Subject: Six-axis robot arm for unloading moulding machines

Hello,

We equip injection moulding shops, and our customers want a floor-mounted six-axis industrial robot arm that takes parts out of the open mould and lays them down beside the press. Please design the arm complete with its tool lines and a first take-out hand. We plan 3,000 a year, as a middle-priced product.

It must carry 12 kg at the wrist flange, hand included, with the centre of gravity up to 60 mm ahead of the flange and 50 mm off its axis. Reach is 1,441 mm from the base's turning axis to the wrist centre. The base should turn at least 150° each way and the wrist tilt 120° each way. The first three axes need 200°/s or more. Repeatability at the flange should be within 0.1 mm.

The arm stands on our 600 mm high pedestal, whose top is 350 mm square with four M16 anchors on a 300 mm square. Arm, lines and hand together may weigh 170 kg. The halls have oil mist and splashing water: IP54 for the arm, IP67 for the wrist. Our controller cabinet stands outside the guard, and everything must unplug at the robot.

The tool needs 24 V, a dozen signals and two air lines. Ahead of the elbow, nothing may trail where it can catch on the mould. The hand lifts mouldings of up to 1 kg with two sprues. Operators swap it without tools, on our 100 mm manual changers, which bolt to ISO 9409-1-50-4-M6.

We machine, grind, cut gears, harden, work sheet metal, weld and paint in house. Foundries, forges, plastics moulders, extruders and the usual drive, bearing and pneumatics suppliers deliver to us.

Regards,
Head of Automation

# The design

**What the load does to six axes**

1. The payload weighs 12 × 9.81 = 118 N. Its centre can lie √(135² + 50²) = 144 mm from the wrist centre, which gives 17 N m on J4 and J5. The 50 mm offset gives 5.9 N m on J6. At full stretch its lever about J2 is 1.5 m, or 177 N m, and the arm's own weight adds more than twice that. So the outer links must be light, while base and turret may be heavy.

**Reach, with a straight way through the elbow**

2. The links are 75 mm from J1 to J2, 640 mm to J3, then 195 mm up and 700 mm forward: 75 + 640 + √(195² + 700²) = 1,441.7 mm. An elbow with J3 and J4 in line would put J3's motor across the cable passage. The 195 mm rise lets a 57 mm bore run straight through J4.

3. The lower arm stands on one side of the turret, and J2's motor on the other. A fork would have to reach round that motor, with about 277 mm between its cheeks and a second bearing. One cheek is enough, because the reducers' own main bearings carry the arm.

**Drives**

4. J1, J2 and J3 use bought cycloidal reducers with built-in main bearings. Plain planetary gearboxes, without such bearings, would each need a separate large one. J1's motor hangs inside the base and drives a centre gear (84:20) ahead of a hollow 27:1 reducer, so the cables rise through the middle. On the turret, the motor would add 3.9 kg to the turning mass. The price is that it is changed from below.

5. J4's motor sits beside the passage. A spur pair and a hypoid pair (60:4) turn a hollow shaft, so the bore stays open.

6. Both wrist motors lie in the forearm near the wrist. Motors behind the elbow would need two nested tubes through J4, where only 9.5 mm is free round the cable pipe. One thin 60 × 78 bearing already takes 9 mm. Hypoid pairs of 25:1 tilt the wrist and, through a mitre pair, turn the hollow flange.

Torque at each joint, as motor and gearing allow:
- J1: 861 N m peak. The stretched arm and its drive have about 76 kg m² (estimate), so J1 reaches 260°/s in 0.4 s.
- J2: about 600 N m to hold (estimate), 700 rated, 1,400 peak.
- J3: about 235 N m to hold (estimate), 245 rated, 490 peak.
- J4: 17 N m from the payload, 33 rated.
- J5: 17 N m, and up to 7 from the tool hose at the ends of tilt, against 27 rated. That leaves 3 for the wrist's own weight.
- J6: 5.9 N m, 13 rated.

**Tool lines that follow a tilting wrist**

7. Lines wrapped round the outside of the forearm would catch, so a 49 mm hose carries them through J4, along a trough and through J6. It locks at a radius of 100 mm. At 120° of tilt, such a bend needs 100 × tan 60° = 173 mm on each side of the wrist centre, but the flange is only 75 mm away. The hose must therefore swing out in a loop, and needs spare length. Its tail slides up to 190 mm in the J4 pipe, and a spring of 0.074 N/mm draws it back with 7 to 21 N.

8. Behind the elbow the lines run in an outside conduit, whose loop and arch follow J2 and J3. The motor harness stays inside the lower arm.

**Hitting the ends of travel**

9. J2 and J3 have a dog on the lower arm and a finger on the turret or the elbow, 3° past the travel. At 1,400 N m, J2's finger takes 1,400 / 0.087 = 16 kN on a 23 mm lever. Its 20 × 25 mm section then sees 222 MPa, below the 345 MPa yield of S355. In a harder crash it folds and is replaced. J1 has a replaceable tongue and a tempered steel block. The stretched arm and its drive bring about 780 J at full speed (estimate).

**The hand**

10. Six 17 mm suction cups hold about 13.6 N each at 60 kPa, or 82 N together, against 10 N of moulding. The end cups are set along slots, and the two sprue grippers by their nuts. The changer's contacts and ports connect signals and air as it locks.

**How the pieces are made**

- Base (cast iron) and turret (ductile iron): sand cast and milled. Stiffness matters more here than weight.
- Lower arm, elbow casing, forearm and wrist housing: sand-cast A356. Cores form the rooms of the first three, and the lower arm's windows hold its core.
- Wrist body, pinion housing and forearm cover: gravity die cast. Castings carry mostly 2° of draft, and about 2 mm of stock on machined faces.
- Motor covers: moulded ABS, which 3,000 a year pays for.
- Gears: 16MnCr5, case-hardened. The spur gears are hobbed. The hypoid pinions are cylindrical, so a lathe can cut them. Each hypoid pair is lapped together.
- Stops, brackets and panels: laser-cut plate. Round covers, retainers and flanges: turned.
- Bought: motors with brakes and absolute encoders, reducers, bearings, seals, connectors, hoses, changer, cups and grippers.

**Order of assembly**

- Fit J1's reducer, pipe and motor to the base, then the turret.
- Add the lower arm with both reducers, then J2's motor.
- Build the elbow with J4's shaft and pinion unit, hang it on J3 and add the motor.
- Bolt on the forearm, fit the wrist motors, then the wrist housing. Add the wrist body, set the meshes with shims and close the cover.
- Draw in the harness and close the covers.
- Thread the hose, put spring and ferrule on its tail from behind, then fit the elbow guide, the tool lines and the hand.

J1 to J4 and the wrist each have a filling port and an outlet. The connector panel comes out on service loops.

**Check against the brief**

- Payload: to be tested. J2's and J3's holding loads are estimates, which leave J3 only 4%, and J5's 3 N m must bear the unweighed wrist. These loads must be worked out from weighed pieces, and the drives enlarged if they fall short. This hand holds the moulding 421 mm ahead of the flange, not 60, so its moment at the wrist must be summed too. The quickest moves at full stretch may ask more than J3's peak, and must then be slowed.
- Reach: met, 1,441.7 mm.
- Turning and tilt: turning is missed to the right, where the stops allow 170° but the tool conduit drags over the connectors. Tilt is met, 140° each way against 120°. Beyond about 132°, this hand's posts can meet the forearm at some angles of J6, so the controller must stop short of that.
- Speed: met, 260, 240 and 260°/s against 200, from motors that allow 265, 250 and 286. J6's motor also makes up for J5's motion, so when these add they share 6,000 × 6 / 46.2 = 779°/s.
- Repeatability: to be tested. J5's backlash of about 3.6 minutes of arc is 0.08 mm at the flange. J1's spur pair has 0.24 mm of play, or 0.24 / 63 / 27 × 1,517 = 0.21 mm at full stretch, too much where a place is approached from both sides. It needs a closer mesh or a split gear first.
- Mass: met by estimate, 151 kg of 170.
- Pedestal: met. The foot is about 344 × 341 mm on the 350 mm top, its four holes on 300 mm. With the arm over a corner, J2's peak pulls 1,400 / 0.424 m = 3.3 kN on one anchor.
- IP54 and IP67: IP54 is missed at the base, IP67 is to be tested. The wrist has lip seals and O-rings. Gaskets of rubber-bonded cork close the base's panel and side plate, since splashes would creep in between bare metal faces. Eight screws press the panel's gasket, where six would leave its long edges free over 212 mm. The weak point is J1's pipe, which stands open in the turret's dish, where splashes can run down into the base. It must be sealed before the test. A plug there has to close round the harness and the tool lines, yet let them slide as J1 twists them; its form and the lines' slack are still to be worked out. The base is also open below, so a bead of sealant must go under its foot when it is bolted to the pedestal.
- Unplugging: met, at the rear panel, with a motor plug, a signal plug and two air fittings.
- Tool supply: met, with 24 V, fifteen signals (twelve asked) and two air lines.
- Nothing trailing ahead of the elbow: missed at large tilt, and at the changer. The hose leaves its trough and stands about 135 mm off the forearm's axis at 140°. Inside the mould, the controller must hold J5 to tilts at which the hose stays in its trough. That angle has to be measured before release, and limits how the hand can reach in. At the changer, the bare lines bow out to 90 mm from the hand's axis and need a guard, which isn't in the model yet.
- Hand: changing without tools is met by the manual changer; grip is to be tested.
- Volume and price: the processes suit 3,000 a year; not costed, which takes the suppliers' prices.

Also open: the conduit's arch stands out about 600 mm to the arm's right, and bends tightly at the end of J3's flip. Cells that flip J3 every cycle will wear it early, so a longer arch or another guide has to be worked out before release. The lower loop hangs below the mounting face, brushes the foot's corners and drags over the connectors between −20° and −90° of J1, so cells should work to the robot's left. To free the right side, a spring retractor on the turret must be added before release, to hold this loop clear of foot and connectors. Its pull and the conduit's length have to be tried over all of J1's and J2's travel. The model below still lacks this retractor, the seal at J1's pipe and the guard at the changer.

design.py (build123d, millimetres) builds the pieces and their assembly, and ends with product, the parts list, where each made piece names the folder of its shop programs. Its other words: bodies: what moves as one, the first standing still; joins: how the copies of a body hold; joints: a tree, each at 0 in the pose drawn; couples: gears, screws, belts and cables; order: each copy with the way it comes from, and how far; show: about six seconds of the product at work; stands: false if it is held, hung or bolted down; mounted: what a wall, door or bench holds; bends: pressed aside as the other moves; yearly: how many are made in a year; spec: the ratings, loads, sizes and flows of such a product; drives: what moves each axis; tools: tool points with their payload; harnesses: wires and cables with their ends, holds and runs, cut to length; tolerances: datums, sizes and fits that matter, by piece. Part 1 of 5:

FILE: design.py
"""Six-axis industrial robot, 12 kg at 1441 mm, with dress pack and take-out hand.

Each link has its own frame: X forward, Y to the robot's left, Z up, with the lower arm upright and the forearm level.
Round pieces are drawn along Z of the axis that they lie on.
"""

import math
from bisect import bisect
from dataclasses import dataclass, replace
from functools import cache
from itertools import accumulate

from build123d import *


# ---------------------------------------------------------------- axes
SHOULDER_X, SHOULDER_Z, ARM_LENGTH, ELBOW_RISE, FOREARM_LENGTH, FLANGE_X = 75, 450, 640, 195, 700, 75
POSE = {"J1": 36, "J2": -38, "J3": -86, "J4": 46, "J5": 57, "J6": -30}
TRAVEL = {"J1": (-170, 170), "J2": (-90, 145), "J3": (-90, 220), "J4": (-190, 190), "J5": (-140, 140), "J6": (-270, 270)}
SPEED = {"J1": 260, "J2": 240, "J3": 260, "J4": 430, "J5": 450, "J6": 720}

BASE = Rot(0, 0, 180)
TURRET = BASE * Rot(0, 0, POSE["J1"])
ARM = TURRET * Pos(SHOULDER_X, 0, SHOULDER_Z) * Rot(0, POSE["J2"], 0)
CASING = ARM * Pos(0, 0, ARM_LENGTH) * Rot(0, -POSE["J3"], 0)
FOREARM = CASING * Pos(0, 0, ELBOW_RISE) * Rot(POSE["J4"], 0, 0)
HOUSING = FOREARM * Pos(FOREARM_LENGTH, 0, 0)
WRIST = HOUSING * Rot(0, -POSE["J5"], 0)
FLANGE = WRIST * Rot(POSE["J6"], 0, 0)

# ---------------------------------------------------------------- shop standards
DRAFT, STOCK, LEAD_IN = 2, 2, 0.4
PLAY, LARGE_PLAY, BOND, PRESS = 0.04, 0.1, 0.08, 0.08  # on the diameter: a spigot, a milled bore over 100, a bonded seat, a press fit
GASKET, GASKET_FREE, SHIM = 0.5, 0.6, 0.3  # a shim is chosen from 0.1 to 0.5 to set its gear's backlash
NIP, SHORT, KEEPER_NIP = 0.1, 0.2, 0.25  # a face, a shaft's step and a bore's shoulder stand back so far, so that the screws clamp the bearing ring beside them
SEAT_H7 = 0.02  # the middle of H7 on a bearing seat over 120
PIN_GRIP = 0.02  # a hardened m6 dowel's seat is reamed so much under size
FLANK_PLAY, CROWNING = 0.012, 0.01  # on each flank of a hypoid or mitre pair: in its middle, and more at its edges
PITCH = {3: 0.5, 4: 0.7, 5: 0.8, 6: 1, 8: 1.25, 10: 1.5, 12: 1.75, 16: 2, 35: 1.5}
CLEARANCE = {3: 3.4, 4: 4.5, 5: 5.5, 6: 6.6, 8: 9, 10: 11, 12: 13.5, 16: 17.5}
COUNTERBORE = {3: 6, 4: 8, 5: 9.5, 6: 11, 8: 15, 10: 18, 12: 20, 16: 26}
CAP_HEAD = {3: (5.5, 2.5), 4: (7, 3), 5: (8.5, 4), 6: (10, 5), 8: (13, 6), 10: (16, 8), 12: (18, 10), 16: (24, 14)}  # ISO 4762, all of class 12.9: head, key
BUTTON_HEAD = {3: (5.7, 2), 4: (7.6, 2.5), 5: (9.5, 3), 6: (10.5, 4)}  # ISO 7380: head, key
CENTRE = ((0, 0),)
OVER = Rot(180, 0, 0)


def sin(degrees):
    return math.sin(math.radians(degrees))


def cos(degrees):
    return math.cos(math.radians(degrees))


def tan(degrees):
    return math.tan(math.radians(degrees))


# ---------------------------------------------------------------- work planes
def up(z, x=0, y=0):
    """Looks along +Z; its points are (x, y)."""
    return Pos(x, y, z)


def down(z, x=0, y=0):
    """Looks along -Z; its points are (x, -y)."""
    return Pos(x, y, z) * OVER


def right(y, x=0, z=0):
    """Looks along -Y; its points are (x, z)."""
    return Plane((x, y, z), (1, 0, 0), (0, -1, 0)).location


def left(y, x=0, z=0):
    """Looks along +Y; its points are (x, -z)."""
    return right(y, x, z) * OVER


def front(x, y=0, z=0):
    """Looks along +X; its points are (y, z)."""
    return Plane((x, y, z), (0, 1, 0), (1, 0, 0)).location


def rear(x, y=0, z=0):
    """Looks along -X; its points are (y, -z)."""
    return front(x, y, z) * OVER


def point(at, x=0, y=0, z=0):
    return [round(v, 4) for v in (at * Pos(x, y, z)).position]


def heading(at, x=0, y=0, z=0):
    return [round(v, 7) for v in (at * Pos(x, y, z)).position - at.position]


def bearing_of(at, target):
    """The angle about Z of the frame under which the target's origin lies."""
    seen = (at.inverse() * target).position
    return math.degrees(math.atan2(seen.Y, seen.X))


# ---------------------------------------------------------------- outlines: corners (x, y) or (x, y, radius)
def flip(corners):
    return [(x, -y, *r) for x, y, *r in corners][::-1]


def both_sides(corners):
    return [*corners, *flip(corners)]


def box(x0, x1, y0, y1, r=0):
    return [(x0, y0, r), (x1, y0, r), (x1, y1, r), (x0, y1, r)]


def oblong(w, h, r=0, x=0, y=0):
    return box(x - w / 2, x + w / 2, y - h / 2, y + h / 2, r)


def disc(d, x=0, y=0):
    return oblong(d, d, d / 2, x, y)


def polar(d, angles):
    return [(d / 2 * cos(a), d / 2 * sin(a)) for a in angles]


def circle_of(count, d, start=0):
    return polar(d, [start + 360 * k / count for k in range(count)])


def spaced(first, last, count):
    return [first + (last - first) * k / (count - 1) for k in range(count)]


def grid(xs, ys):
    return [(x, y) for x in xs for y in ys]


def outline(corners):
    """A face in XY with its corners rounded."""
    if sum(a[0] * b[1] - a[1] * b[0] for a, b in zip(corners, [*corners[1:], corners[0]])) < 0:
        corners = corners[::-1]
    spots, turns, edges = [Vector(*c[:2]) for c in corners], [], []
    for k, (corner, p) in enumerate(zip(corners, spots)):
        r = corner[2] if len(corner) > 2 else 0
        a, b = (spots[k - 1] - p).normalized(), (spots[(k + 1) % len(spots)] - p).normalized()
        half = a.get_angle(b) / 2
        turns.append((p + a * (r / tan(half)), p + (a + b).normalized() * (r / sin(half) - r), p + b * (r / tan(half))) if r else (p,))
    for turn, following in zip(turns, [*turns[1:], turns[0]]):
        if len(turn) > 1:
            edges.append(Edge.make_three_point_arc(*turn))
        if (turn[-1] - following[0]).length > 1e-6:
            edges.append(Edge.make_line(turn[-1], following[0]))
    if all(edge.geom_type == GeomType.CIRCLE for edge in edges):
        edges = [Edge.make_circle(edges[0].radius, Plane(edges[0].arc_center))]
    return Face(Wire(edges))


def pad(at, corners, height, draft=0, mode=Mode.ADD):
    """Extrudes an outline from a work plane, with draft; a negative height goes the other way."""
    if height < 0:
        at, corners = at * OVER, flip(corners)
    with BuildPart() as prism:
        extrude(outline(corners), amount=abs(height), taper=draft)
    add(at * prism.part, mode=mode)


def spin(profile, at=Location(), mode=Mode.ADD):
    """Revolves a profile of (radius, z) about Z of a work plane."""
    revolve(at * (Plane.XZ * outline(profile)), Axis(at.position, Plane(at).z_dir), mode=mode)


def stepped(start, outside, inside=(), lead_in=LEAD_IN):
    """The profile of a turned piece from z = start: outside and inside are steps (diameter, up to z). Edges get a lead-in, grooves stay sharp."""
    def side(steps):
        return [(d / 2, z) for (d, end), begin in zip(steps, [start, *(z for _, z in steps)]) for z in (begin, end)]

    corners = side(outside) + side(inside or [(0, outside[-1][1])])[::-1]
    grooves = [z for a, b, c in zip(outside, outside[1:], outside[2:]) if a[0] > b[0] < c[0] for z in (a[1], b[1])]
    profile = []
    for k, corner in enumerate(corners):
        p = Vector(*corner)
        a, b = Vector(*corners[k - 1]) - p, Vector(*corners[(k + 1) % len(corners)]) - p
        if lead_in and p.X and p.Y not in grooves and b.cross(a).Z > 0 and min(a.length, b.length) > 2.2 * lead_in:
            profile += [tuple(p + way.normalized() * lead_in)[:2] for way in (a, b)]
        else:
            profile.append(corner)
    return profile


def tube(bore, d, start, end):
    return box(bore / 2, d / 2, start, end)


# ---------------------------------------------------------------- machined features; Z of "at" points to the tool
@dataclass(frozen=True, eq=False)
class Feature:
    at: Location

    def on(self, frame):
        return replace(self, at=frame * self.at)


@dataclass(frozen=True, eq=False)
class Pocket(Feature):
    """A face or a pocket's floor: what stands within the outline, to a height of over, is milled away."""
    corners: list
    over: float = 5

    def solids(self):
        return [self.at * Solid.extrude(outline(self.corners), (0, 0, self.over))]


@dataclass(frozen=True, eq=False)
class Recess(Feature):
    """A ring-shaped floor round a hub."""
    hub: float
    d: float
    over: float

    def solids(self):
        return [self.at * Solid.revolve(Plane.XZ * outline(tube(self.hub, self.d, 0, self.over)), 360, Axis.Z)]


@dataclass(frozen=True, eq=False)
class BackFace(Feature):
    """A seat on the far side of a wall, which a disc cutter reaches through the bore. Its centre runs on a circle, so many degrees to each side of X."""
    circle: float
    swing: float
    d: float
    width: float

    def solids(self):
        return [self.at * down(0, x, y) * Solid.make_cylinder(self.d / 2, self.width) for x, y in polar(self.circle, (-self.swing, self.swing))] + [
            self.at * Rot(0, 0, -self.swing) * Solid.revolve(Plane.XZ * outline(tube(self.circle - self.d, self.circle + self.d, -self.width, 0)), 2 * self.swing, Axis.Z)]


@dataclass(frozen=True, eq=False)
class Cove(Feature):
    """A round groove on a shaft, down to a diameter."""
    d: float
    r: float

    def solids(self):
        return [self.at * Solid.revolve(Plane.XZ * outline([(self.d / 2, -1), (self.d / 2, self.r, self.r), (self.d / 2 + 2 * self.r, self.r), (self.d / 2 + 2 * self.r, -1)]), 360, Axis.Z)]


@dataclass(frozen=True, eq=False)
class Bore(Feature):
    """Steps (diameter, depth) with a lead-in at the mouth."""
    steps: list
    lead_in: float = LEAD_IN

    def solids(self):
        (r, _), *rest = stepped(0, self.steps, lead_in=0)
        mouth = [(r + self.lead_in, 0), (r, self.lead_in)] if self.lead_in else [(r, 0)]
        return [self.at * OVER * Solid.revolve(Plane.XZ * outline(mouth + rest), 360, Axis.Z)]


@dataclass(frozen=True, eq=False)
class Holes(Feature):
    """Drilled holes; tapped to a depth of thread, counterbored to a depth of sink, or reamed. The metal may begin over above the plane."""
    points: list
    d: float
    depth: float
    thread: float = 0
    sink: float = 0
    head: float = 0
    reamed: bool = False
    over: float = 0
    angle: int = 140

    @property
    def tip(self):
        return self.drill / 2 * tan(90 - self.angle / 2)

    @property
    def drill(self):
        return self.d - PITCH[self.d] if self.thread else self.d

    def solids(self):
        steps = [(self.head, self.sink)] * bool(self.sink) + [(self.d, self.thread)] * bool(self.thread) + [(self.drill, self.depth)]
        profile = stepped(-self.over, steps, lead_in=0)
        profile[-2] = (0, self.depth + self.tip)
        hole = Solid.revolve(Plane.XZ * outline(profile), 360, Axis.Z)
        return [self.at * down(0, x, y) * hole for x, y in self.points]

    def threads(self):
        return [{"male": False, "d": self.d, "pitch": PITCH[self.d], "from": point(self.at, x, y), "to": point(self.at, x, y, -self.thread)} for x, y in self.points]


def tapped(at, points, d, thread, over=0):
    return Holes(at, points, d, thread + 3 * PITCH[d], thread, over=over)


@dataclass(frozen=True, eq=False)
class Bolts(Feature):
    """A screwed joint. The plane is the joint face, the heads bear grip above it, sunk by sink. All screws but the plugs go in with threadlocker."""
    points: list
    d: int
    length: int
    grip: float
    sink: float = 0
    button: bool = False

    def tapped(self, through=0, over=0):
        return tapped(self.at, self.points, self.d, (through or self.length - self.grip) + 2 * PITCH[self.d], over)

    def clear(self, over=0):
        """The clamped piece's holes, drilled from the heads' side."""
        top = self.grip + self.sink
        return Holes(self.at * up(top), self.points, CLEARANCE[self.d], top + 0.5, sink=self.sink, head=COUNTERBORE[self.d], over=over)

    def clear_from_joint(self):
        return Holes(self.at * OVER, flip(self.points), CLEARANCE[self.d], self.grip + 0.5)

    def spot_faces(self):
        return Holes(self.at * up(self.grip + self.sink), self.points, COUNTERBORE[self.d], self.sink, angle=180)

    def heads(self):
        return [self.at * up(self.grip, x, y) for x, y in self.points]


@dataclass(frozen=True, eq=False)
class Pins(Feature):
    """Hardened dowels across a joint face. They are pressed so deep into the piece below it, and fit closely in what lies above."""
    points: list
    d: int
    length: int
    depth: float

    def seats(self):
        return Holes(self.at, self.points, self.d - PIN_GRIP, self.depth + 2, reamed=True)

    def through(self, top, room=0):
        return Holes(self.at * up(top), self.points, self.d + room, top + 2, reamed=True)

    def clear(self, top):
        """For a part in between that its own spigot locates."""
        return Holes(self.at * up(top), self.points, self.d + 0.2, top + 2)


def machine(*features):
    for feature in features:
        if not isinstance(feature, Holes):
            add(feature.solids(), mode=Mode.SUBTRACT)
    if holes := [solid for feature in features if isinstance(feature, Holes) for solid in feature.solids()]:
        add(holes, mode=Mode.SUBTRACT)


# ---------------------------------------------------------------- kinds of drive parts
@dataclass(frozen=True)
class Key:
    """Parallel key, DIN 6885 A, on the +X side of its shaft."""
    shaft: float
    w: float
    length: float
    z: float

    @property
    def floor(self):
        return self.shaft / 2 - 0.6 * self.w

    @property
    def top(self):
        return self.floor + self.w + 0.2

    @property
    def seat(self):
        return Pocket(front(self.floor, 0, self.z), oblong(self.w, self.length, self.w / 2), self.w)


@dataclass(frozen=True)
class Spur:
    module: float
    teeth: int
    start: float
    end: float

    @property
    def r(self):
        return self.module * self.teeth / 2

    @property
    def tip(self):
        return self.module * (self.teeth + 2)

    @property
    def backlash(self):
        return 0.08 * self.module


@dataclass(frozen=True)
class Hypoid:
    """A high-ratio hypoid pair: a cylindrical pinion, and a ring whose flanks are its envelope. After hardening their seats are ground true to their teeth, and they are lapped and stay a pair.
    The ring's pitch plane is z = 0; the pinion lies along X, above it by its pitch radius."""
    teeth: int
    starts: int
    lead: float
    r: float  # the pinion's pitch radius
    offset: float  # negative for a left hand
    face: tuple  # the teeth's inner and outer radius
    mesh: float  # along the pinion, the middle of the mesh
    span: tuple  # along the pinion, the ends of its thread
    addendum: float
    dedendum: float
    thread: float  # the thread's thickness at the pitch radius
    flank: float = 20

    @property
    def ratio(self):
        return self.teeth / self.starts

    @property
    def hand(self):
        return math.copysign(1, self.offset)

    @property
    def tip(self):
        return 2 * (self.r + self.addendum)

    @property
    def crest(self):
        return self.addendum - 0.1

    @property
    def floor(self):
        return -self.addendum - 0.35

    def flank_point(self, radius, z, side):
        """Where a flank of the ring lies at a radius and height: as far round as the thread reaches while the two roll. Crowning keeps the load off the edges."""
        advance, reach = self.lead / math.tau, 2 * math.sqrt(self.r * self.addendum)
        along = (2 * radius - sum(self.face)) / (self.face[1] - self.face[0])
        half = self.thread / 2 + FLANK_PLAY + CROWNING * (along ** 2 + (z / self.addendum) ** 2)

        def swept(across):
            y = abs(self.offset) + across
            x = math.sqrt(radius ** 2 - y ** 2)
            thread = self.mesh + advance * math.atan2(across, self.r - z) - side * (half - (math.hypot(across, self.r - z) - self.r) * tan(self.flank))
            return math.atan2(y, x) + (x - thread) / (advance * self.ratio)

        angle = side * max(side * swept(reach * k / 60) for k in range(-60, 61))
        return Vector(radius * math.cos(angle), self.hand * radius * math.sin(angle), z)

    def pinion_at(self, seat, ring):
        """Where the pinion lies in a gear case's frame, turned into mesh with the ring."""
        return seat * Plane((0, self.offset, self.r), (0, 0, -1), (1, 0, 0)).location * Rot(0, 0, self.ratio * bearing_of(seat, ring * Pos(1, 0, 0)))


@dataclass(frozen=True, eq=False)
class Motor:
    """AC servo motor with brake and absolute encoder. The flange's face is z = 0 and the shaft points along +Z."""
    side: int
    pilot: tuple
    circle: float
    screw: tuple
    flange: float
    lengths: tuple  # stator, brake, encoder
    cap: float
    shaft: float
    key: Key
    end_screw: int
    washer: tuple  # bore, diameter, thickness
    cord: float
    watts: int
    rated: float
    peak: float
    amps: float
    grams: int
    rpm: int
    socket: int  # the side of the power socket's flange
    seal_seat: tuple  # diameter and depth; the lip seal in the pilot keeps the gear room's lubricant from winding and brake
    outlet: Location = front(0)  # the way its sockets look

    @property
    def bolts(self):
        return Bolts(OVER, circle_of(4, self.circle, 45), *self.screw, self.flange)

    @property
    def shoulder(self):
        return self.pilot[1] + 0.5

    @property
    def end_hole(self):
        return tapped(up(self.shaft), CENTRE, self.end_screw, 2.7 * self.end_screw)

    @property
    def o_ring(self):
        return self.pilot[0] + 2, self.cord

    @property
    def seal(self):
        return self.key.shaft + 3, *self.seal_seat

    @property
    def sockets(self):
        """The mouths of the power and the encoder socket."""
        return up(self.socket / 2 + 3 - self.lengths[0], self.side / 2 + 6) * self.outlet, up(self.lengths[2] / 2 - sum(self.lengths), self.cap / 2 + 6) * self.outlet


@dataclass(frozen=True, eq=False)
class Reducer:
    """Two-stage cycloidal reducer with its own main bearings. The carrier's face is z = 0, the planet gears are at the far end."""
    ratio: float
    rated: int
    grams: int
    carrier: float
    plate: float  # the carrier's thickness under its face
    bore: float
    start: float  # where the case begins
    case: list  # body, flange, spigot
    cranks: float  # their circle
    crank: float
    sun: float
    carrier_bolts: Bolts
    case_bolts: Bolts
    seal: float  # the bore of the O-ring on the carrier's face; it lies outside the bolts where their heads stand in grease

    @property
    def face(self):
        return self.case[1][1]

    @property
    def spigot(self):
        return self.case[2][0]

    @property
    def end(self):
        return self.case[2][1]

    @property
    def o_ring(self):
        return self.seal, REDUCER_CORD

    @property
    def back(self):
        return self.end - 12

    @property
    def disc(self):
        return (self.back - self.plate - 3) / 2

    @property
    def discs(self):
        """The two discs run opposite each other, 1 off centre."""
        return up(self.plate + 1, 1), up(self.plate + 2 + self.disc, -1)


@dataclass(frozen=True, eq=False)
class EndStop:
    """A dog on a reducer's flange meets a finger on the carrier's link, a little past each end of the travel. Dowels take the blow on both.
    The finger bears the drive's peak; in a crash it bends, and is then replaced. Both lie along X in their own frames."""
    reducer: Reducer
    travel: tuple
    angle: float  # of the dog on the lower arm
    count: int  # of the bolts through its nose
    reach: float  # its outer radius
    dowel: tuple  # its dowels: angle to each side, diameter, length, depth in the lower arm
    width: float  # of the finger
    root: float  # the radius at which the finger leaves its foot
    bolts: Bolts
    pins: Pins
    wing: float = 0  # a short dog has a wing of this thickness on each side, under one more bolt; the finger passes over it

    @property
    def thickness(self):
        return self.bolts.grip

    @property
    def radii(self):
        return self.reducer.case[0][0] / 2 + 0.5, self.reach

    @property
    def meeting(self):
        """The angle between finger and dog when they touch."""
        return 180 - (self.travel[1] - self.travel[0]) / 2 - OVERRUN

    @property
    def dog_seat(self):
        return up(self.reducer.case[0][1] - self.thickness) * Rot(0, 0, self.angle)

    @property
    def case_bolts(self):
        """The reducer's bolts: through the dog's nose, through its wings, and the others."""
        bolts, under = self.reducer.case_bolts, self.count + 2 * bool(self.wing)
        points = sorted(bolts.points, key=lambda p: math.dist(p, polar(2, [-self.angle])[0]))
        return [replace(bolts, points=some, length=bolts.length + more, grip=bolts.grip + more)
                for some, more in ((points[:self.count], self.thickness), (points[self.count:under], self.wing), (points[under:], 0)) if some]

    @property
    def dog_pins(self):
        """They pass through the reducer's flange into the lower arm."""
        bolts, (apart, *size) = self.reducer.case_bolts, self.dowel
        return Pins(bolts.at, polar(2 * math.hypot(*bolts.points[0]), (apart - self.angle, -apart - self.angle)), *size)

    @property
    def dog_holes(self):
        holes = [*(replace(bolts, grip=self.thickness).clear() for bolts in self.case_bolts[:-1]), self.dog_pins.through(self.thickness)]
        return [h.on(self.dog_seat.inverse() * up(self.reducer.case[0][1] - self.reducer.face)) for h in holes]

    @property
    def dog(self):
        def arc(r, gap):
            spread = WING_SPREAD if self.wing else self.meeting - math.degrees(math.asin((self.width / 2 + gap) / r))
            return [*polar(2 * r, [-spread]), *[(x, y, r) for x, y in polar(2 * r / cos(spread / 2), (-spread / 2, spread / 2))], *polar(2 * r, [spread])]

        inner, outer = self.radii
        return arc(outer, 0) + arc(inner, (outer - inner) * tan(FLANK_RELIEF))[::-1]

    @property
    def wing_cuts(self):
        edge = math.sqrt(self.reach ** 2 - (self.width / 2) ** 2)
        return [Pocket(Rot(0, 0, s * self.meeting) * Pos(edge, -s * self.width / 2) * Rot(0, 0, s * FLANK_RELIEF) * down(self.thickness - self.wing),
                       oblong(50, 44, 7, -9, -22 * s), self.thickness - self.wing) for s in (1, -1)]

    @property
    def finger(self):
        x, y = self.bolts.points[1][0] + self.bolts.d + 3, self.pins.points[1][1] + self.pins.d + 1
        return both_sides([(x, y, 8), (self.root, y, 8), (self.root, self.width / 2, 3), (self.radii[0] + 0.5, self.width / 2, 2)])


# ---------------------------------------------------------------- motors and reducers; catalogue sizes
MOTOR_130 = Motor(130, (110, 5), 145, (8, 25), 12, (112, 40, 33), 80, 32, Key(19, 6, 22, 19), 6, (6.4, 24, 1.5), 2, watts=2500, rated=7.5, peak=22, amps=12, grams=9600, rpm=5000, socket=26, seal_seat=(35, 7))
MOTOR_90 = Motor(90, (80, 3), 100, (6, 20), 10, (92, 35, 28), 76, 25, Key(14, 5, 16, 14), 5, (5.3, 18, 1.5), 2, watts=1000, rated=3.2, peak=9.5, amps=5.2, grams=3900, rpm=5000, socket=22, seal_seat=(30, 7), outlet=Rot(0, 0, 30) * front(2))
MOTOR_60 = Motor(60, (50, 3), 70, (5, 12), 5, (42, 18, 20), 44, 24, Key(9, 3, 12, 16), 3, (3.2, 12, 1), 1.5, watts=200, rated=0.65, peak=2.2, amps=1.6, grams=1200, rpm=6000, socket=18, seal_seat=(22, 5), outlet=right(-4) * Rot(0, 0, 90))
MOTOR_40 = Motor(40, (30, 2.5), 46, (3, 12), 5, (55, 30, 22), 38, 24, Key(6, 2, 10, 9), 3, (3.2, 9, 1), 1.5, watts=150, rated=0.48, peak=1.6, amps=1.4, grams=750, rpm=6000, socket=14, seal_seat=(16, 4), outlet=OVER * Rot(0, 0, 90))

J1_REDUCER = Reducer(27, 490, 13500, 170, 26, 62, 3, [(214, 17), (238, 47), (194, 55)], 136, 14, 90,
                     Bolts(OVER, polar(148, (5, 38, 72, 108, 142, 175, 260, 280)), 10, 30, 15), Bolts(up(47), polar(214, (33, 90, 147, 213, 270, 327)), 12, 80, 62, 5), 80)
J2_REDUCER = Reducer(120, 700, 8200, 124, 26, 36, 10, [(144, 44), (170, 62), (144, 70)], 70, 16, 22,
                     Bolts(OVER, circle_of(12, 88, 15), 10, 30, 12), Bolts(down(62), circle_of(16, 157), 6, 30, 18), 108)
J3_REDUCER = Reducer(105, 245, 3800, 94, 25, 24, 9, [(113, 35), (133, 47), (113, 55)], 53, 12, 16,
                     Bolts(OVER, circle_of(9, 61), 10, 30, 14), Bolts(down(47), circle_of(16, 123), 5, 25, 12), 80)
# The reducers' spigots only centre them; their bolts carry the torque by friction.
# A dog's flanks are relieved, so that the finger bears on their outer edge. The drive's peak then puts 220 MPa in J2's finger and 230 in J3's.
# They fold at 38 and 16 kN, and take up 770 and 240 J; a dog's two dowels shear at 90 and 50 kN.
OVERRUN, FLANK_RELIEF, WING_SPREAD = 3, 2, 41
END_STOPS = {"J2": EndStop(J2_REDUCER, TRAVEL["J2"], 45, 5, 87, (11.25, 8, 50, 14), 20, 110, Bolts(up(0), grid((124,), (-11, 11)), 12, 40, 25), Pins(up(0), grid((124,), (-28, 28)), 10, 40, 20)),
             "J3": EndStop(J3_REDUCER, TRAVEL["J3"], 236.25, 2, 71, (22.5, 6, 30, 12), 12, 87, Bolts(up(0), grid((98,), (-7.5, 7.5)), 8, 35, 20), Pins(up(0), grid((98,), (-21, 21)), 8, 36, 20), 5)}
PLUG, LOW_PLUG, OIL_PLUG = Bolts(up(0), CENTRE, 6, 8, 1), Bolts(up(0), CENTRE, 6, 8, 1, button=True), Bolts(up(0), CENTRE, 8, 12, 1)  # each on a sealing washer
PLANET_WIDTH, MAIN_BEARING_WIDTH, REDUCER_CORD, PILOT_BEARING, PILOT_DEPTH = 7, 6, 2, (15, 24, 5), 25

# ---------------------------------------------------------------- base and J1
FOOT, FOOT_HEIGHT, ANCHORS, ANCHOR_HOLE = 343, 20, 300, 18  # four M16 anchors
ANCHOR_POINTS = grid(*[(-ANCHORS / 2, ANCHORS / 2)] * 2)
FOOT_OUTLINE = both_sides([(FOOT / 2, FOOT / 2, 20), (118, FOOT / 2, 15), (88, 140, 20), (-88, 140, 20), (-118, FOOT / 2, 15), (-FOOT / 2, FOOT / 2, 20)])
DECK_Z, CEILING_Z, GEAR_FLOOR_Z, PANEL_X, SIDE_Y = 232, 170, 185, -168, 127.5
MOTOR_BOX_X, BOX_Y, BOX_HEIGHT = 176, 121, 172
BASE_SECTIONS = [(2, box(-162, 169, -132, 132, 73)), (162, box(-159, 166, -129, 129, 70)), (226, oblong(246, 246, 121))]
BASE_ROOM = [(-STOCK, box(-153, 160, -121, 121, 64)), (CEILING_Z - 3, box(-146, 153, -118, 118, 61))]
BRIDGE_X, BRIDGE_Z = -69, 34  # a rib across the foot holds the lines low, so that they twist over the whole height of the base
PANEL = rear(PANEL_X, 0, 101) * Rot(0, 0, 180)
PANEL_OUTLINE, PANEL_WINDOW, PANEL_THICKNESS = oblong(226, 132, 6), oblong(196, 104, 12), 4
PANEL_BOLTS = Bolts(up(0), grid((-106, 106), (-59, 0, 59)) + grid((0,), (-59, 59)), 5, 12, PANEL_THICKNESS)  # the middle ones press the gasket's long edges
SOCKET, BATTERY, SIGNAL_SOCKET = up(PANEL_THICKNESS, -22, 4), up(PANEL_THICKNESS, 52, -35), up(PANEL_THICKNESS, 78, 8)
SOCKET_BOLTS = Bolts(up(0), grid((-65, 65), (-16, 16)), 4, 8, 4)  # heavy-duty housing, size 24 B
BATTERY_BOLTS = Bolts(up(0), grid((-36, 36), (0,)), 4, 8, 4)
PLUG_GLANDS, LEVER_X, LEVER_PIVOT_Z, LEVER_PIN_Z = (-22, 22), 36, 20, 41
LEVER_OUTLINE = [(29, 13, 5), (67, 22), (67, 34), (46, 34, 3), (42, 48, 5), (29, 48, 5)]
AIR_INLETS = [up(PANEL_THICKNESS, x, 40) for x in (40, 78)]
SIDE_PLATE, RATING_PLATE = left(SIDE_Y, -36, 106), left(SIDE_Y, -40, 150)
SIDE_PLATE_OUTLINE, SIDE_PLATE_WINDOW, RATING_PLATE_OUTLINE = oblong(92, 28, 10), oblong(58, 16, 7), oblong(66, 16, 1)
SIDE_PLATE_BOLTS = Bolts(up(0), grid((-38, 38), (0,)), 5, 10, 3, button=True)
GREASE_PORTS = [left(SIDE_Y, 39, 105), left(SIDE_Y, 29, 91)]  # J1's inlet and drain
GREASE_FITTINGS, EARTH = [down(CEILING_Z, 12, 54), down(CEILING_Z, -28, 48)], down(BRIDGE_Z, BRIDGE_X, 76)
EARTH_BOLT = Bolts(up(0), CENTRE, 5, 10, 1)
STOP_BLOCK, STOP_BLOCK_OUTLINE = front(123, 0, 200), [(-50, -20, 4), (50, -20, 4), (50, 16, 8), (12, 16, 5), (12, 50, 3), (-12, 50, 3), (-12, 16, 5), (-50, 16, 8)]
STOP_BLOCK_BOLTS = Bolts(up(0), grid((-32, 32), (0,)), 16, 50, 25)

J1_AXIS = down(DECK_Z + J1_REDUCER.face)
J1_PINION, J1_WHEEL = Spur(1.5, 20, 16, 34), Spur(1.5, 84, 77, 91)
J1_MOTOR_X = J1_PINION.r + J1_WHEEL.r
J1_MOTOR = up(CEILING_Z, J1_MOTOR_X) * Rot(0, 0, 90)
J1_PINION_PROFILE = stepped(MOTOR_90.shoulder, [(24, J1_PINION.start), (J1_PINION.tip, J1_PINION.end)], [(14, J1_PINION.end)])
# A 6812 under the centre gear's teeth takes the pinion's push. Its outer ring sits in an N7 seat, shut in by the sun gear's spigot; its inner ring floats on the ground pipe
J1_WHEEL_BEARING, J1_WHEEL_BEARING_Z, J1_WHEEL_SHOULDER = (60, 78, 10), J1_WHEEL.start + 2.5, 74
J1_WHEEL_PROFILE = stepped(J1_WHEEL.start, [(J1_WHEEL.tip, J1_WHEEL.end)], [(J1_WHEEL_BEARING[1], J1_WHEEL_BEARING_Z + J1_WHEEL_BEARING[2]), (J1_WHEEL_SHOULDER, J1_WHEEL.end)])
J1_WHEEL_BOLTS, J1_SUN_FLANGE = Bolts(up(J1_WHEEL.start), circle_of(6, 92), 5, 16, 8.5, 5.5), 102
J1_PIPE_PROFILE = stepped(-3, [(66, 0), (J1_REDUCER.bore + PRESS, 20), (J1_WHEEL_BEARING[0], 108)], [(54, 108)], 0.8)
BASE_CLIPS = [down(BRIDGE_Z, BRIDGE_X, 32), down(BRIDGE_Z, BRIDGE_X, -22) * Rot(0, 0, 180)]
SPLICES = {"BAT+": up(24, BRIDGE_X + 52, 44), "BAT-": up(24, BRIDGE_X + 52, 54)}

# ---------------------------------------------------------------- turret and J2
TURRET_Z, DISH_Z, RIM_Z, LUG_Z, LUG_X, WALL_TOP_Z = 277, 294, 306, 322, -122, 531
WALL_FRONT_Y, WALL_MIDDLE_Y, WALL_BACK_Y = -28, -46, -64
TURRET_FOOT = [(38, TURRET_Z - STOCK), (105, TURRET_Z - STOCK), (103, RIM_Z, 5), (86, RIM_Z, 3), (84, DISH_Z + STOCK), (38, DISH_Z + STOCK)]
TURRET_WALL = [(-76, 292), (80, 292), (162, 392, 70), (162, 488, 40), (122, WALL_TOP_Z + STOCK, 16), (-30, WALL_TOP_Z + STOCK, 75), (-82, 445, 70), (-62, 375, 60)]
TURRET_LUG = [(-36, 72, 5), (-44, 97, 10), (-80, 84, 20), (LUG_X - 3, 48, 12), (LUG_X - 3, -50, 8), (-84, -50, 5), (-84, 44, 40)]
TURRET_RIB = [(28, 300, 5), (44, 318, 5), (-50, 428, 8), (-66, 410, 8)]
TURRET_BUTTRESS = [(-40, 298), (52, 298), (48, 322, 10), (-40, 378)]
TURRET_COAMING, COAMING_SIDE = [(86.5, 298), (102.5, 298), (102, 324, 3), (87, 324, 3)], [(46, 296), (62, 326), (90, 326), (90, 296)]  # the rim ramps up to the buttress
J2_MOTOR = right(-30, SHOULDER_X, SHOULDER_Z) * Rot(0, 0, 180)
J2_CARRIER_Y = -58
J2_AXIS = right(J2_CARRIER_Y, SHOULDER_X, SHOULDER_Z)
J2_FINGER = right(WALL_BACK_Y + STOCK, SHOULDER_X, SHOULDER_Z) * Rot(0, 0, END_STOPS["J2"].angle + 180 - sum(TRAVEL["J2"]) / 2)
EYES = [up(WALL_TOP_Z, 102, WALL_MIDDLE_Y + 2), up(330, -52, 82)]
# The J1 stop's tongue slants outward from a seat under the lug, and bears the drive's peak. At full load, reach and speed the arm and its drive bring 780 J.
# The tongue then bends at 30 kN, and could take up over 900 J before it rides over the block; it is then replaced. A screw sees 36 kN of pull and 21 of shear at most.
STOP_SLANT, STOP_THICKNESS, STOP_HEAD, STOP_LENGTH = 30, 20, 22, 85
STOP_SEAT, TURRET_CHIN = Pos(-115, 0, 298) * Rot(0, 180 + STOP_SLANT, 0), box(LUG_X - 3, -88, -48, 48, 6)
STOP = STOP_SEAT * front(-STOP_THICKNESS / 2)
STOP_OUTLINE = [(-44, 0, 2), (44, 0, 2), (44, STOP_HEAD, 3), (13.5, STOP_HEAD, 4), (8, STOP_LENGTH, 3), (-8, STOP_LENGTH, 3), (-13.5, STOP_HEAD, 4), (-44, STOP_HEAD, 3)]
STOP_BOLTS = Bolts(STOP_SEAT, grid((0,), (-28, 28)), 12, 40, STOP_HEAD)
J2_INLET = up(WALL_TOP_Z, 42, -42)
# J1's grease rises through the reducer and leaves, with the air, by a plug in the turret's dish
J1_GREASE_WAYS = circle_of(3, 112, 98)
J1_OUTLET = up(DISH_Z, *flip(J1_GREASE_WAYS)[1])
TURRET_CLIPS = [left(WALL_FRONT_Y - STOCK, -34, 452), right(WALL_BACK_Y + STOCK, 0, 338)]

COVER_WALL, SHUT_OFF = 3, 3.5  # where cavity and core shut on each other, an edge leans so many degrees
J2_COVER_OUTLINE = [(-84, 308, 40), (206, 308, 40), (206, 468, 80), (136, 538, 70), (-84, 538, 100)]
J2_COVER_PLAN = [(-150, -60), (215, -60), (215, 60), (186, 170, 80), (10, 170, 40), (-150, -10)]
J2_COVER_WINDOW = [(-160, 250, 15), (159, 250, 15), (27, 394, 40), (27, 519, 36), (-160, 519, 15)]
J2_COVER_RIM_Y = WALL_FRONT_Y + 0.5
J2_COVER_BOLTS = [Bolts(seat * up(-COVER_WALL), [spot], 5, 10, COVER_WALL, button=True) for seat, spot in [
    (up(538, 70, WALL_MIDDLE_Y) * Rot(-DRAFT, 0, 0), (0, 29)), *[(front(206, WALL_MIDDLE_Y, z) * Rot(0, DRAFT, 0), (29, 0)) for z in (362, 420)]]]
J2_COVER_LUGS = [oblong(26, 30, 5, 70, 532), oblong(40, 24, 5, 198, 362), oblong(40, 24, 5, 198, 420)]

# ---------------------------------------------------------------- lower arm
ARM_FACE_Y, ARM_PARTING_Y, ARM_WALL = -122, -136, 8
ARM_ROWS = [(z, x0, x1, y, -96, (2, 3), ARM_PARTING_Y) for z, x0, x1, y in [  # along the arm: rear edge, front edge, outer face
    (-92, -92, 92, -204), (12, -93, 91, -205), (60, -99, 72, -209), (120, -109, 30, -214), (185, -118, 8, -217), (250, -125, -3, -218), (320, -128, -8, -218),
    (400, -124, -4, -216), (490, -113, 15, -210), (575, -93, 52, -199), (628, -77, 72, -191), (714, -74, 74, -189)]]
ARM_ENDS = (92, 74)
J3_CARRIER_Y = -61
ARM_HUBS = [(right(J2_CARRIER_Y), J2_REDUCER), (right(J3_CARRIER_Y, 0, ARM_LENGTH), J3_REDUCER)]
ARM_WINDOWS = [disc(62, -50, 484), disc(44, -62, 98), oblong(50, 28, 13, 1, 550)]
ARM_SPOTS = [(-97, 389), (-101, 243), (-96, 193)]
ARM_CLIPS = [left(ARM_FACE_Y + 2, 2, 116), left(ARM_FACE_Y + 2, -66, 560) * Rot(0, 0, 220)]
ARM_EARTH = left(ARM_FACE_Y + 2, -36, 130)

# ---------------------------------------------------------------- elbow casing, J3 and J4
WEB_FRONT_Y, WEB_BACK_Y, WEB_TOP_Z, BARREL_REAR, BARREL_FRONT, TOP_PAD_Z = -29, -64, 74, 136, 272, 108
WEB_OUTLINE = [(-64, -72, 62), (76, -72, 45), (208, 16, 60), (242, 52, 60), (262, 135, 10), (240, 170, 10), (140, 170, 10), (140, 96, 6), (118, WEB_TOP_Z + 3, 15), (-64, WEB_TOP_Z + 3, 50)]
WEB_RECESS = [(56, -44, 7), (118, 48, 7), (56, 48, 7)]
WEB_WINDOW, WEB_WINDOWS = 26, [(right(WEB_BACK_Y, 82, 30), 15), (right(WEB_BACK_Y, 176, 42), 37)]  # bored cable ways and the wall at each; grommets line them
BARREL = [(0, BARREL_REAR - STOCK), (98, BARREL_REAR - STOCK), (98, 208, 80), (88, 250, 40), (75, BARREL_FRONT + STOCK), (0, BARREL_FRONT + STOCK)]
TOP_PAD = [(BARREL_REAR - STOCK, 60), (BARREL_REAR - STOCK, TOP_PAD_Z + 4), (180, TOP_PAD_Z + 4, 8), (240, 84), (240, 60)]
TOP_PAD_SECTION = [(-58, 70), (58, 70), (30, TOP_PAD_Z + 2), (0, TOP_PAD_Z + 3), (-30, TOP_PAD_Z + 2)]
EQUIPMENT_HOLES = [(137, 20), (114, -4), (137, -7), (114, -30)]
J3_MOTOR, J3_AXIS = right(WEB_FRONT_Y), right(J3_CARRIER_Y)
J3_FINGER = right(WEB_BACK_Y) * Rot(0, 0, END_STOPS["J3"].angle + 180 - sum(TRAVEL["J3"]) / 2)
J3_COVER_OUTLINE, J3_COVER_HEIGHT = flip([(-54, -54, 14), (66, -54, 30), (138, 55, 14), (-54, 55, 14)]), 162
J3_COVER_BOLTS = Bolts(up(0), flip([(-3, 64), (52, 64), (30, -62)]), 4, 12, 4, button=True)
GUARD_OUTLINE, GUARD_BOLTS = [(122, -42, 2), (203, -20, 3), (203, 28, 3), (150, 12, 3)], Bolts(up(0), [(156, 0), (186, 16)], 4, 10, 3, button=True)
BLANKING_SCREW = Bolts(up(WEB_TOP_Z, 82, -46), CENTRE, 6, 8, 0)  # in a spare equipment hole
J3_INLET, J4_INLET = rear(-61, -42, 8), up(ELBOW_RISE + 93, 214)
CASING_CLIPS = [right(WEB_BACK_Y, 72, 60) * Rot(0, 0, 130), right(WEB_BACK_Y, 128, 52) * Rot(0, 0, 180)]

J4_AXIS = front(0, 0, ELBOW_RISE)
J4_HYPOID = Hypoid(60, 4, 20, 9, -26, (62.5, 74.5), 64, (52, 76), 1.3, 1.55, 2.4)
J4_SLANT, J4_PINION_X, J4_FACE, J4_FLOOR = 40, 198, 110, 88
J4_PITCH_X = J4_PINION_X + J4_HYPOID.r
J4_MESH = J4_AXIS * down(J4_PITCH_X) * Rot(0, 0, J4_SLANT)
SLANT = J4_MESH * Plane((0, J4_HYPOID.offset, J4_HYPOID.r), (0, 0, 1), (1, 0, 0)).location  # Z along the pinion, X to the rear
J4_WHEEL, J4_GEAR = Spur(1, 94, 94, 102), Spur(1, 22, 15, 25)
J4_MOTOR_SPOT = polar(2 * (J4_WHEEL.r + J4_GEAR.r), [-78])[0]
J4_PLATE, J4_PLATE_TOP, J4_BOSS_TOP = J4_FACE + GASKET, J4_FACE + GASKET + 8, 159
J4_MOTOR = down(J4_PLATE_TOP, *J4_MOTOR_SPOT) * Rot(0, 0, 90)
J4_PLATE_OUTLINE = [(54, 56, 12), (-57, 56, 14), (-57, -40, 16), (-31, -92, 9), (54, -92, 7)]
J4_BOSS_OUTLINE = [(27, -26, 26), (38, 46, 22), (-38, 46, 22), (-27, -26, 26)]
J4_GEAR_ROOM = [(51, 51, 51), (-51, 51, 51), (-51, -28, 51), (-4, -73, 12), (27, -73, 12), (51, -16, 51)]
J4_HOUSING_BOLTS = Bolts(up(J4_FACE), [(46, 48), (-48, 47), (-50, -36), (-26, -83), (48, -85), (48, -44)], 5, 20, J4_PLATE_TOP - J4_FACE)
J4_DOWELS = [(-51, 33), (48, -64)]
J4_PINION_BEARING, J4_PINION_BEARINGS, J4_NUT = (17, 40, 13.25), (111, 130), (16, 1, 26, 6)
J4_CONE, J4_CUP = 12, 11  # a 30203's ring widths. The cups stand back to back on the housing's shoulder; the spacer between the cones is ground to 300 N of preload, and takes the nut's 30 N m
J4_SPACER_PROFILE = stepped(J4_PINION_BEARINGS[0] + J4_CONE, *[[(d, J4_PINION_BEARINGS[1] + J4_PINION_BEARING[2] - J4_CONE)] for d in (23, 17.1)], 0.2)
J4_PINION_PROFILE = stepped(52, [(J4_HYPOID.tip, 76), (14.4, 91), (30, J4_WHEEL.start), (J4_WHEEL.tip, J4_WHEEL.end), (23, 111), (17, 142), (14.4, 144), (16, 151)])
J4_GEAR_PROFILE = stepped(MOTOR_60.shoulder, [(16, J4_GEAR.start), (J4_GEAR.tip, J4_GEAR.end)], [(9, J4_GEAR.end)])
J4_RING_BACK, J4_BEARING_X, FOREARM_ROOT, CABLE_BORE = 218, 234, 274, 79
J4_RING_PROFILE = stepped(J4_PITCH_X - J4_RING_BACK, [(2 * J4_HYPOID.face[1], J4_HYPOID.crest)], [(100, -2), (125, J4_HYPOID.crest)])
J4_RING_BOLTS = Bolts(up(J4_PITCH_X - J4_RING_BACK - SHIM), circle_of(8, 114), 5, 10, 3.8 + SHIM, 5.2)
J4_GROOVE_X = 250  # its O-ring seals the gap under the collar

J4_SHAFT_PROFILE = stepped(134, [(85, 210), (100 - PLAY, J4_RING_BACK + SHIM), (126, 232), (118, J4_BEARING_X), (110, J4_GROOVE_X), (106.8, J4_GROOVE_X + 2.8),
                                 (110, FOREARM_ROOT - NIP), (83 - PLAY, 277)], [(CABLE_BORE, 277)])
J4_RETAINER_PROFILE = stepped(J4_BEARING_X - 5, [(161.8, J4_BEARING_X)], [(129, J4_BEARING_X)])
J4_RETAINER_BOLTS = Bolts(down(J4_BEARING_X + KEEPER_NIP), circle_of(8, 146, 22.5), 4, 12, 5 + KEEPER_NIP)
J4_COLLAR_PROFILE = stepped(J4_BEARING_X + 12, [(120, FOREARM_ROOT)], [(110 + PLAY, FOREARM_ROOT)], 0.8)  # the front seal's track
REAR_COVER_PROFILE = stepped(130, [(194, BARREL_REAR), (162 - PLAY, 138), (158.8, 140.8), (162 - PLAY, 143)], [(88, 135), (100, 143)])
J4_OUTLET = down(130, 0, -71)
REAR_COVER_BOLTS = Bolts(down(BARREL_REAR), circle_of(5, 179, 54), 5, 16, 6)
# The wrist motors' leads wind, greased, between the casing pipe and the hollow shaft, which are both lined. The closure is a cup, to give them length
CLOSURE_REAR, CLOSURE_WALL, LINING = 108, 13, 0.25
PASSAGE, PIPE_D, PIPE_SEAT, PIPE_START, PIPE_SHOULDER, PIPE_END = 57, 60, 59.8, CLOSURE_REAR + 2, CLOSURE_REAR + CLOSURE_WALL + 1, 330
PIPE_PROFILE = stepped(PIPE_START, [(PIPE_SEAT, PIPE_SHOULDER), (PIPE_D, PIPE_END)], [(PASSAGE, PIPE_END)], 0)
PIPE_LINING, SHAFT_LINING = tube(PIPE_D, PIPE_D + 2 * LINING, PIPE_SHOULDER, PIPE_END - 7), tube(CABLE_BORE - 2 * LINING, CABLE_BORE, 135, 276)
CLOSURE_PROFILE = stepped(CLOSURE_REAR, [(86, 126), (122, 130), (88 - PLAY, 133)], [(PASSAGE, PIPE_START), (PIPE_SEAT + BOND, CLOSURE_REAR + CLOSURE_WALL), (CABLE_BORE, 133)])
CLOSURE_BOLTS = Bolts(down(130), circle_of(4, 111, 45), 4, 10, 4)
CLOSURE_CABLES = Holes(down(CLOSURE_REAR), polar(69.5, (170, 190)), 7.5, CLOSURE_WALL + 1)  # for the wrist motors' cables
GROMMETS = [CLOSURE_CABLES.at * down(0, x, y) for x, y in CLOSURE_CABLES.points]

J4_COVER_RIM_Y, J4_COVER_ROUND = 100, 12
J4_COVER_SIDES = [  # a point of each outer face, and the way it looks
    ((138, J4_COVER_RIM_Y, 0), (-cos(DRAFT), sin(DRAFT), 0)), ((268, J4_COVER_RIM_Y, 0), (cos(DRAFT), sin(DRAFT), 0)), ((200, J4_COVER_RIM_Y, 234), (0.28, 0.3, 0.9)),
    ((268, J4_COVER_RIM_Y, 135), (0.97, 0.05, -0.22)), ((254, J4_COVER_RIM_Y, 78), (0.75, 0.05, -0.66))]
J4_COVER_ENDS = [((0, J4_COVER_RIM_Y, 236), (0, 0.33, 0.94)), ((0, 168, 0), (0, 1, 0)), (point(SLANT, z=204), heading(SLANT, z=1)), ((0, J4_COVER_RIM_Y, 15), (0, 0.05, -1))]
J4_COVER_RIM = [(J4_COVER_RIM_Y, 300), (J4_COVER_RIM_Y, 140), (24, 50), (24, -50), (-90, -50), (-90, 300)]
J4_COVER_BOLTS = [Bolts(seat * up(-COVER_WALL), [(11, 0)], 5, 10, COVER_WALL, button=True)
                  for seat in (rear(138, J4_COVER_RIM_Y, 196) * Rot(0, DRAFT, 0), front(268, J4_COVER_RIM_Y, 180) * Rot(0, DRAFT, 0))]

# ---------------------------------------------------------------- forearm
HOOD_END, BOLT_SEAT_X, MOTOR_WALL_X, FOREARM_END, FOREARM_PARTING_Y, FLOOR_Y = 445, 376, 566, 580, -18, -29
FOREARM_SECTIONS = [(x, both_sides([(top, crown, 22), (cheek, half - 1, 22), (FOREARM_PARTING_Y, half), (-101, half - 2, 12)])) for x, top, crown, cheek, half in [
    (FOREARM_ROOT - STOCK, 59, 40, 38, 61), (HOOD_END + 50, 58, 22, 22, 61), (FOREARM_END + STOCK, 58, 22, 22, 60.5)]]
HOOD_CUT = [(HOOD_END - 3, 80), (HOOD_END + 1, -6, 32), (600, -10), (600, 80)]
TROUGH_R, TROUGH_LIP = 52.5, 3  # the hose slides over the trough's rim and the hood's mouth, whose inner edge is round
SEAM = right(-54, FOREARM_ROOT) * Rot(0, -5, 0)  # the cover's joint face, X along the forearm
FOREARM_COVER_OUTLINE = both_sides([(297, 59, 12), (3, 60, 14)])
FOREARM_COVER_TOP, FOREARM_COVER_WALL = up(43) * Rot(0, 5, 0), 4
FOREARM_COVER_BOLTS = Bolts(up(0), grid((30, 130, 230), (-55, 55)), 4, 12, 4.5)
FOREARM_WASHER, FOREARM_DOWEL, DRILL_RELIEF = (6.4, 11, 1.6), polar(96, [133]), 15
FOREARM_BOLTS = Bolts(up(FOREARM_ROOT - NIP), polar(93, range(-105, 106, 35)) + polar(98, (162, -162)), 6, 115, BOLT_SEAT_X - FOREARM_ROOT + NIP + FOREARM_WASHER[2])
ROOM_GROMMET, ROOM_GROMMET_D, ROOM_WALL, ROOM_LEADS = front(BOLT_SEAT_X, -43), 18, 10, grid((0,), (-4, 4))  # it seals the motor room from the passage
MOTOR_ROOM = box(BOLT_SEAT_X + STOCK, MOTOR_WALL_X - STOCK, -51, 51, 5)
FOREARM_CLIPS, FOREARM_CLIP_TURN = [right(FLOOR_Y - 19, 400, -29), right(FLOOR_Y - 19, 400, 29) * Rot(0, 0, 180)], 40
FOREARM_EQUIPMENT_HOLES = [tapped(down(-60.5, 432, -44), CENTRE, 8, 7, 1), tapped(down(-60.5, 556, -20), CENTRE, 4, 14, 1)]

# ---------------------------------------------------------------- wrist
J5_AXIS, J6_AXIS = right(0), front(0)
WRIST_D, WRIST_ROOM, J5_BEARING_SIZE, J6_BEARING_SIZE = 108, 88, (80, 96, 8), (80, 91, 5)
WRIST_HYPOID = Hypoid(50, 2, 7, 5.5, 21.5, (33, 42), 30.5, (23, 38.5), 0.9, 1, 1.7)
J5_PITCH, J6_PITCH, J5_BEARING, J6_BEARING, HOUSING_FACE, HUB_FACE, HUB_END, FLANGE_SEAT = 71.5, 85, 59, 63, 95, 48, 76, 66.5
J5_RING_SEAT = J5_BEARING + J5_BEARING_SIZE[2]  # a shim under this plane sets the clamp on the bearing, one over it the mesh
J5_MESH, J6_MESH = J5_AXIS * up(J5_PITCH) * Rot(0, 0, 180), J5_AXIS * down(J6_PITCH) * Rot(0, 0, 180)
HOUSING_JOINT, HOUSING_FLOOR, HOUSING_PARTING_Y = FOREARM_LENGTH - FOREARM_END - GASKET, 100, -80
J5_WHEEL, J6_WHEEL = Spur(0.5, 71, 106, 114), Spur(0.5, 61, 106, 114)
J5_GEAR, J6_GEAR = Spur(0.5, 23, 19.5, 28.5), Spur(0.5, 33, 19.5, 28.5)
WRIST_PINIONS = [(-J5_PITCH - WRIST_HYPOID.r, -WRIST_HYPOID.offset), (-J6_PITCH + WRIST_HYPOID.r, WRIST_HYPOID.offset)]  # y, z
WRIST_MOTORS = [(y + (J5_WHEEL.r + J5_GEAR.r) * cos(2), z - math.copysign((J5_WHEEL.r + J5_GEAR.r) * sin(2), z)) for y, z in WRIST_PINIONS]
WRIST_MOTOR_SEATS = [front(MOTOR_WALL_X, y, z) * Rot(0, 0, 180) for y, z in WRIST_MOTORS]
WRIST_MOTOR_BOLTS = Bolts(up(0), MOTOR_40.bolts.points, *MOTOR_40.screw, 7, 7)  # from the wrist's side of the wall, into the motor's tapped flange
WRIST_GEAR_ROOM = both_sides([(-44, 31, 9), (-66, 41, 14), (-97, 41, 18)])
WRIST_JOINT_OUTLINE = both_sides([(-31, 54, 4), (-82, 54, 12), (-100.5, 45, 4)])
# The outer screws are driven from behind, over the cover's seam; the inner ones from the front, before the wrist body goes on.
WRIST_BOLT_Z = (-46.5, 46.5)
WRIST_BOLTS = Bolts(rear(-HOUSING_JOINT), grid((-72,), WRIST_BOLT_Z), 5, 25, FOREARM_END - MOTOR_WALL_X + GASKET)
WRIST_FRONT_BOLTS = Bolts(front(-HOUSING_JOINT - GASKET), grid((-41,), WRIST_BOLT_Z), 5, 25, 12.5)
WRIST_DOWELS = grid((-57,), (-47, 47))
HOUSING_R, HOUSING_BEVEL, WRIST_COVER_FLATS = 57, 26, 98  # the housing ends in half an octagon, and is bevelled toward its cover
HOUSING_OUTLINE = both_sides([(HOUSING_R, HOUSING_R * tan(22.5)), (HOUSING_R * tan(22.5), HOUSING_R), (-145, HOUSING_R)])
HOUSING_SIDE = [(-HOUSING_JOINT - STOCK, -30), (-92, -30, 8), (-73, -57, 12), (-52, -57, 5), (-47, -59, 5), (70, -59), (70, -97), (-42, -97, 20), (-54, -101, 20),
                (-HOUSING_JOINT - STOCK, -101), (-HOUSING_JOINT - 2 * STOCK, HOUSING_PARTING_Y)]
ADAPTER_SWEEP = [(0, 60), (55.5, 60), (55.5, 104, 6), (36, 113, 20), (0, 118)]  # the room that the tool adapter takes on its way to the ends of J5
# At J5's rated torque a pinion pushes with 970 N, and with 400 N across its end.
PINION_BEARING, PINION_BEARINGS, BEVEL_BEARINGS, WHEEL_KEY = (12, 32, 10), (58, 82), (50, 69), Key(10, 3, 10, 103)
PINION_STACK_END, PINION_NUT = PINION_BEARINGS[1] + PINION_BEARING[2], (10, 0.75, 18, 5)  # thread, pitch, diameter, height
PINION_COVE = Cove(up(41.5), 8.8, 3)
WRIST_PINION_PROFILE = stepped(WRIST_HYPOID.span[0], [(WRIST_HYPOID.tip, WRIST_HYPOID.span[1]), (PINION_COVE.d, PINION_COVE.at.position.Z), (14, 52), (17, PINION_BEARINGS[0]),
                                                     (PINION_BEARING[0], PINION_STACK_END - 2 * SHORT), (WHEEL_KEY.shaft - 0.02, J5_WHEEL.end + PINION_NUT[3] + 0.3)])
INNER_SLEEVE_PROFILE, OUTER_SLEEVE_PROFILE = (stepped(PINION_BEARINGS[0] + PINION_BEARING[2], [(d, PINION_BEARINGS[1])], [(bore, PINION_BEARINGS[1])], 0.2) for d, bore in ((17, 12.1), (31.9, 26)))
J5_WHEEL_PROFILE, J6_WHEEL_PROFILE = (stepped(PINION_STACK_END, [(17, g.start), (g.tip, g.end)], [(WHEEL_KEY.shaft, g.end)], 0.3) for g in (J5_WHEEL, J6_WHEEL))
J5_GEAR_PROFILE, J6_GEAR_PROFILE = (stepped(MOTOR_40.shoulder, [(10, g.start), (g.tip, g.end)], [(6, g.end)], 0.3) for g in (J5_GEAR, J6_GEAR))
KEEPER_THREAD, KEEPER_NOSE, KEEPER_END = 35, PINION_STACK_END + 3, HOUSING_FLOOR + 1  # a ring nut, set with threadlocker, clamps each pair of outer rings whatever their width
KEEPER_PROFILE = stepped(PINION_STACK_END, [(31.6, KEEPER_NOSE), (KEEPER_THREAD, KEEPER_END)], [(24, KEEPER_END)])
KEEPER_PIN_HOLES = Holes(up(KEEPER_END), circle_of(4, 28.5), 2.5, 3)
KEEPER_SEATS = Holes(rear(-HOUSING_FLOOR), flip(WRIST_PINIONS), KEEPER_THREAD, 8.5, thread=6.7, angle=180)
# Each retainer bears on its bearing's outer ring, metal to metal, and stands clear of the casting by the nip; an O-ring inside the screws shuts that gap.
J5_RETAINER_D, J5_RETAINER_FACE, J6_RETAINER_FACE, RETAINER_CORD, GLAND_WIDTH = 113, -2, 2.4, 1.5, 2
GLAND = 0.8 * RETAINER_CORD
J5_RETAINER_PROFILE = stepped(J5_RETAINER_FACE + NIP, [(J5_RETAINER_D, 4.4)], [(J5_BEARING_SIZE[1] + 2 * GLAND_WIDTH, J5_RETAINER_FACE + GLAND), (J5_BEARING_SIZE[1] + PLAY, 0), (92, 4.4)], 0.3)
J5_RETAINER_BOLTS = Bolts(up(J5_RETAINER_FACE), circle_of(8, 105), 3, 10, 3.2, 3.2)
RETAINER_PROFILE = stepped(0, [(J6_BEARING_SIZE[1] - PLAY, J6_RETAINER_FACE + NIP), (WRIST_D, 8)], [(87, 4), (92, 8)], 0.3)
RETAINER_BOLTS = Bolts(up(J6_RETAINER_FACE), circle_of(6, 100), 3, 10, 2.4, 3.2)
J5_RETAINER, J6_RETAINER = J5_AXIS * down(J5_BEARING), J6_AXIS * up(J6_BEARING) * Rot(0, 0, 30)
J6_GLAND = J6_BEARING + J6_RETAINER_FACE + NIP - GLAND
J6_SEAL, J6_SEAL_MOUTH, SEAL_WALL = (61, 68, 4), 34.5, 3
BEVEL_FLOOR = J6_SEAL[1] / 2 + SEAL_WALL  # the bevel shaft's room ends short of the seal's seat
HUB_PROFILE = stepped(45.5, [(WRIST_ROOM - PLAY, HUB_FACE), (WRIST_D, 54), (83, J5_BEARING), (80, J5_RING_SEAT - SHIM), (38 - PLAY, HUB_END)], [(30, BEVEL_BEARINGS[0] + 7), (26, BEVEL_BEARINGS[1]), (30, HUB_END)])
HUB_BOLTS = Bolts(up(HUB_FACE), polar(98, range(60, 301, 40)), 3, 10, 2.8, 3.2)
HUB_PINS = Pins(up(HUB_FACE), polar(99, (120, 240)), 4, 12, 6)
# The J5 ring gear's screws hold 125 N m by friction, where the motor can put 90 through; two dowels clock it and both shims.
RING_WEB, J5_BOSS, J5_BOSS_TOP, J6_BOSS = -1.5, 53, 2, 30
J5_RING_PROFILE = stepped(J5_RING_SEAT + SHIM - J5_PITCH, [(84, WRIST_HYPOID.crest), (J5_BOSS, J5_BOSS_TOP)], [(38, J5_BOSS_TOP)], 0.3)
J5_RING_BOLTS = Bolts(up(J5_RING_SEAT - SHIM - J5_PITCH), circle_of(8, 45.5), 4, 14, J5_PITCH + J5_BOSS_TOP - J5_RING_SEAT + SHIM)
J5_RING_PINS = Pins(J5_RING_BOLTS.at, circle_of(2, 45.5, 22.5), 4, 12, 5.5)
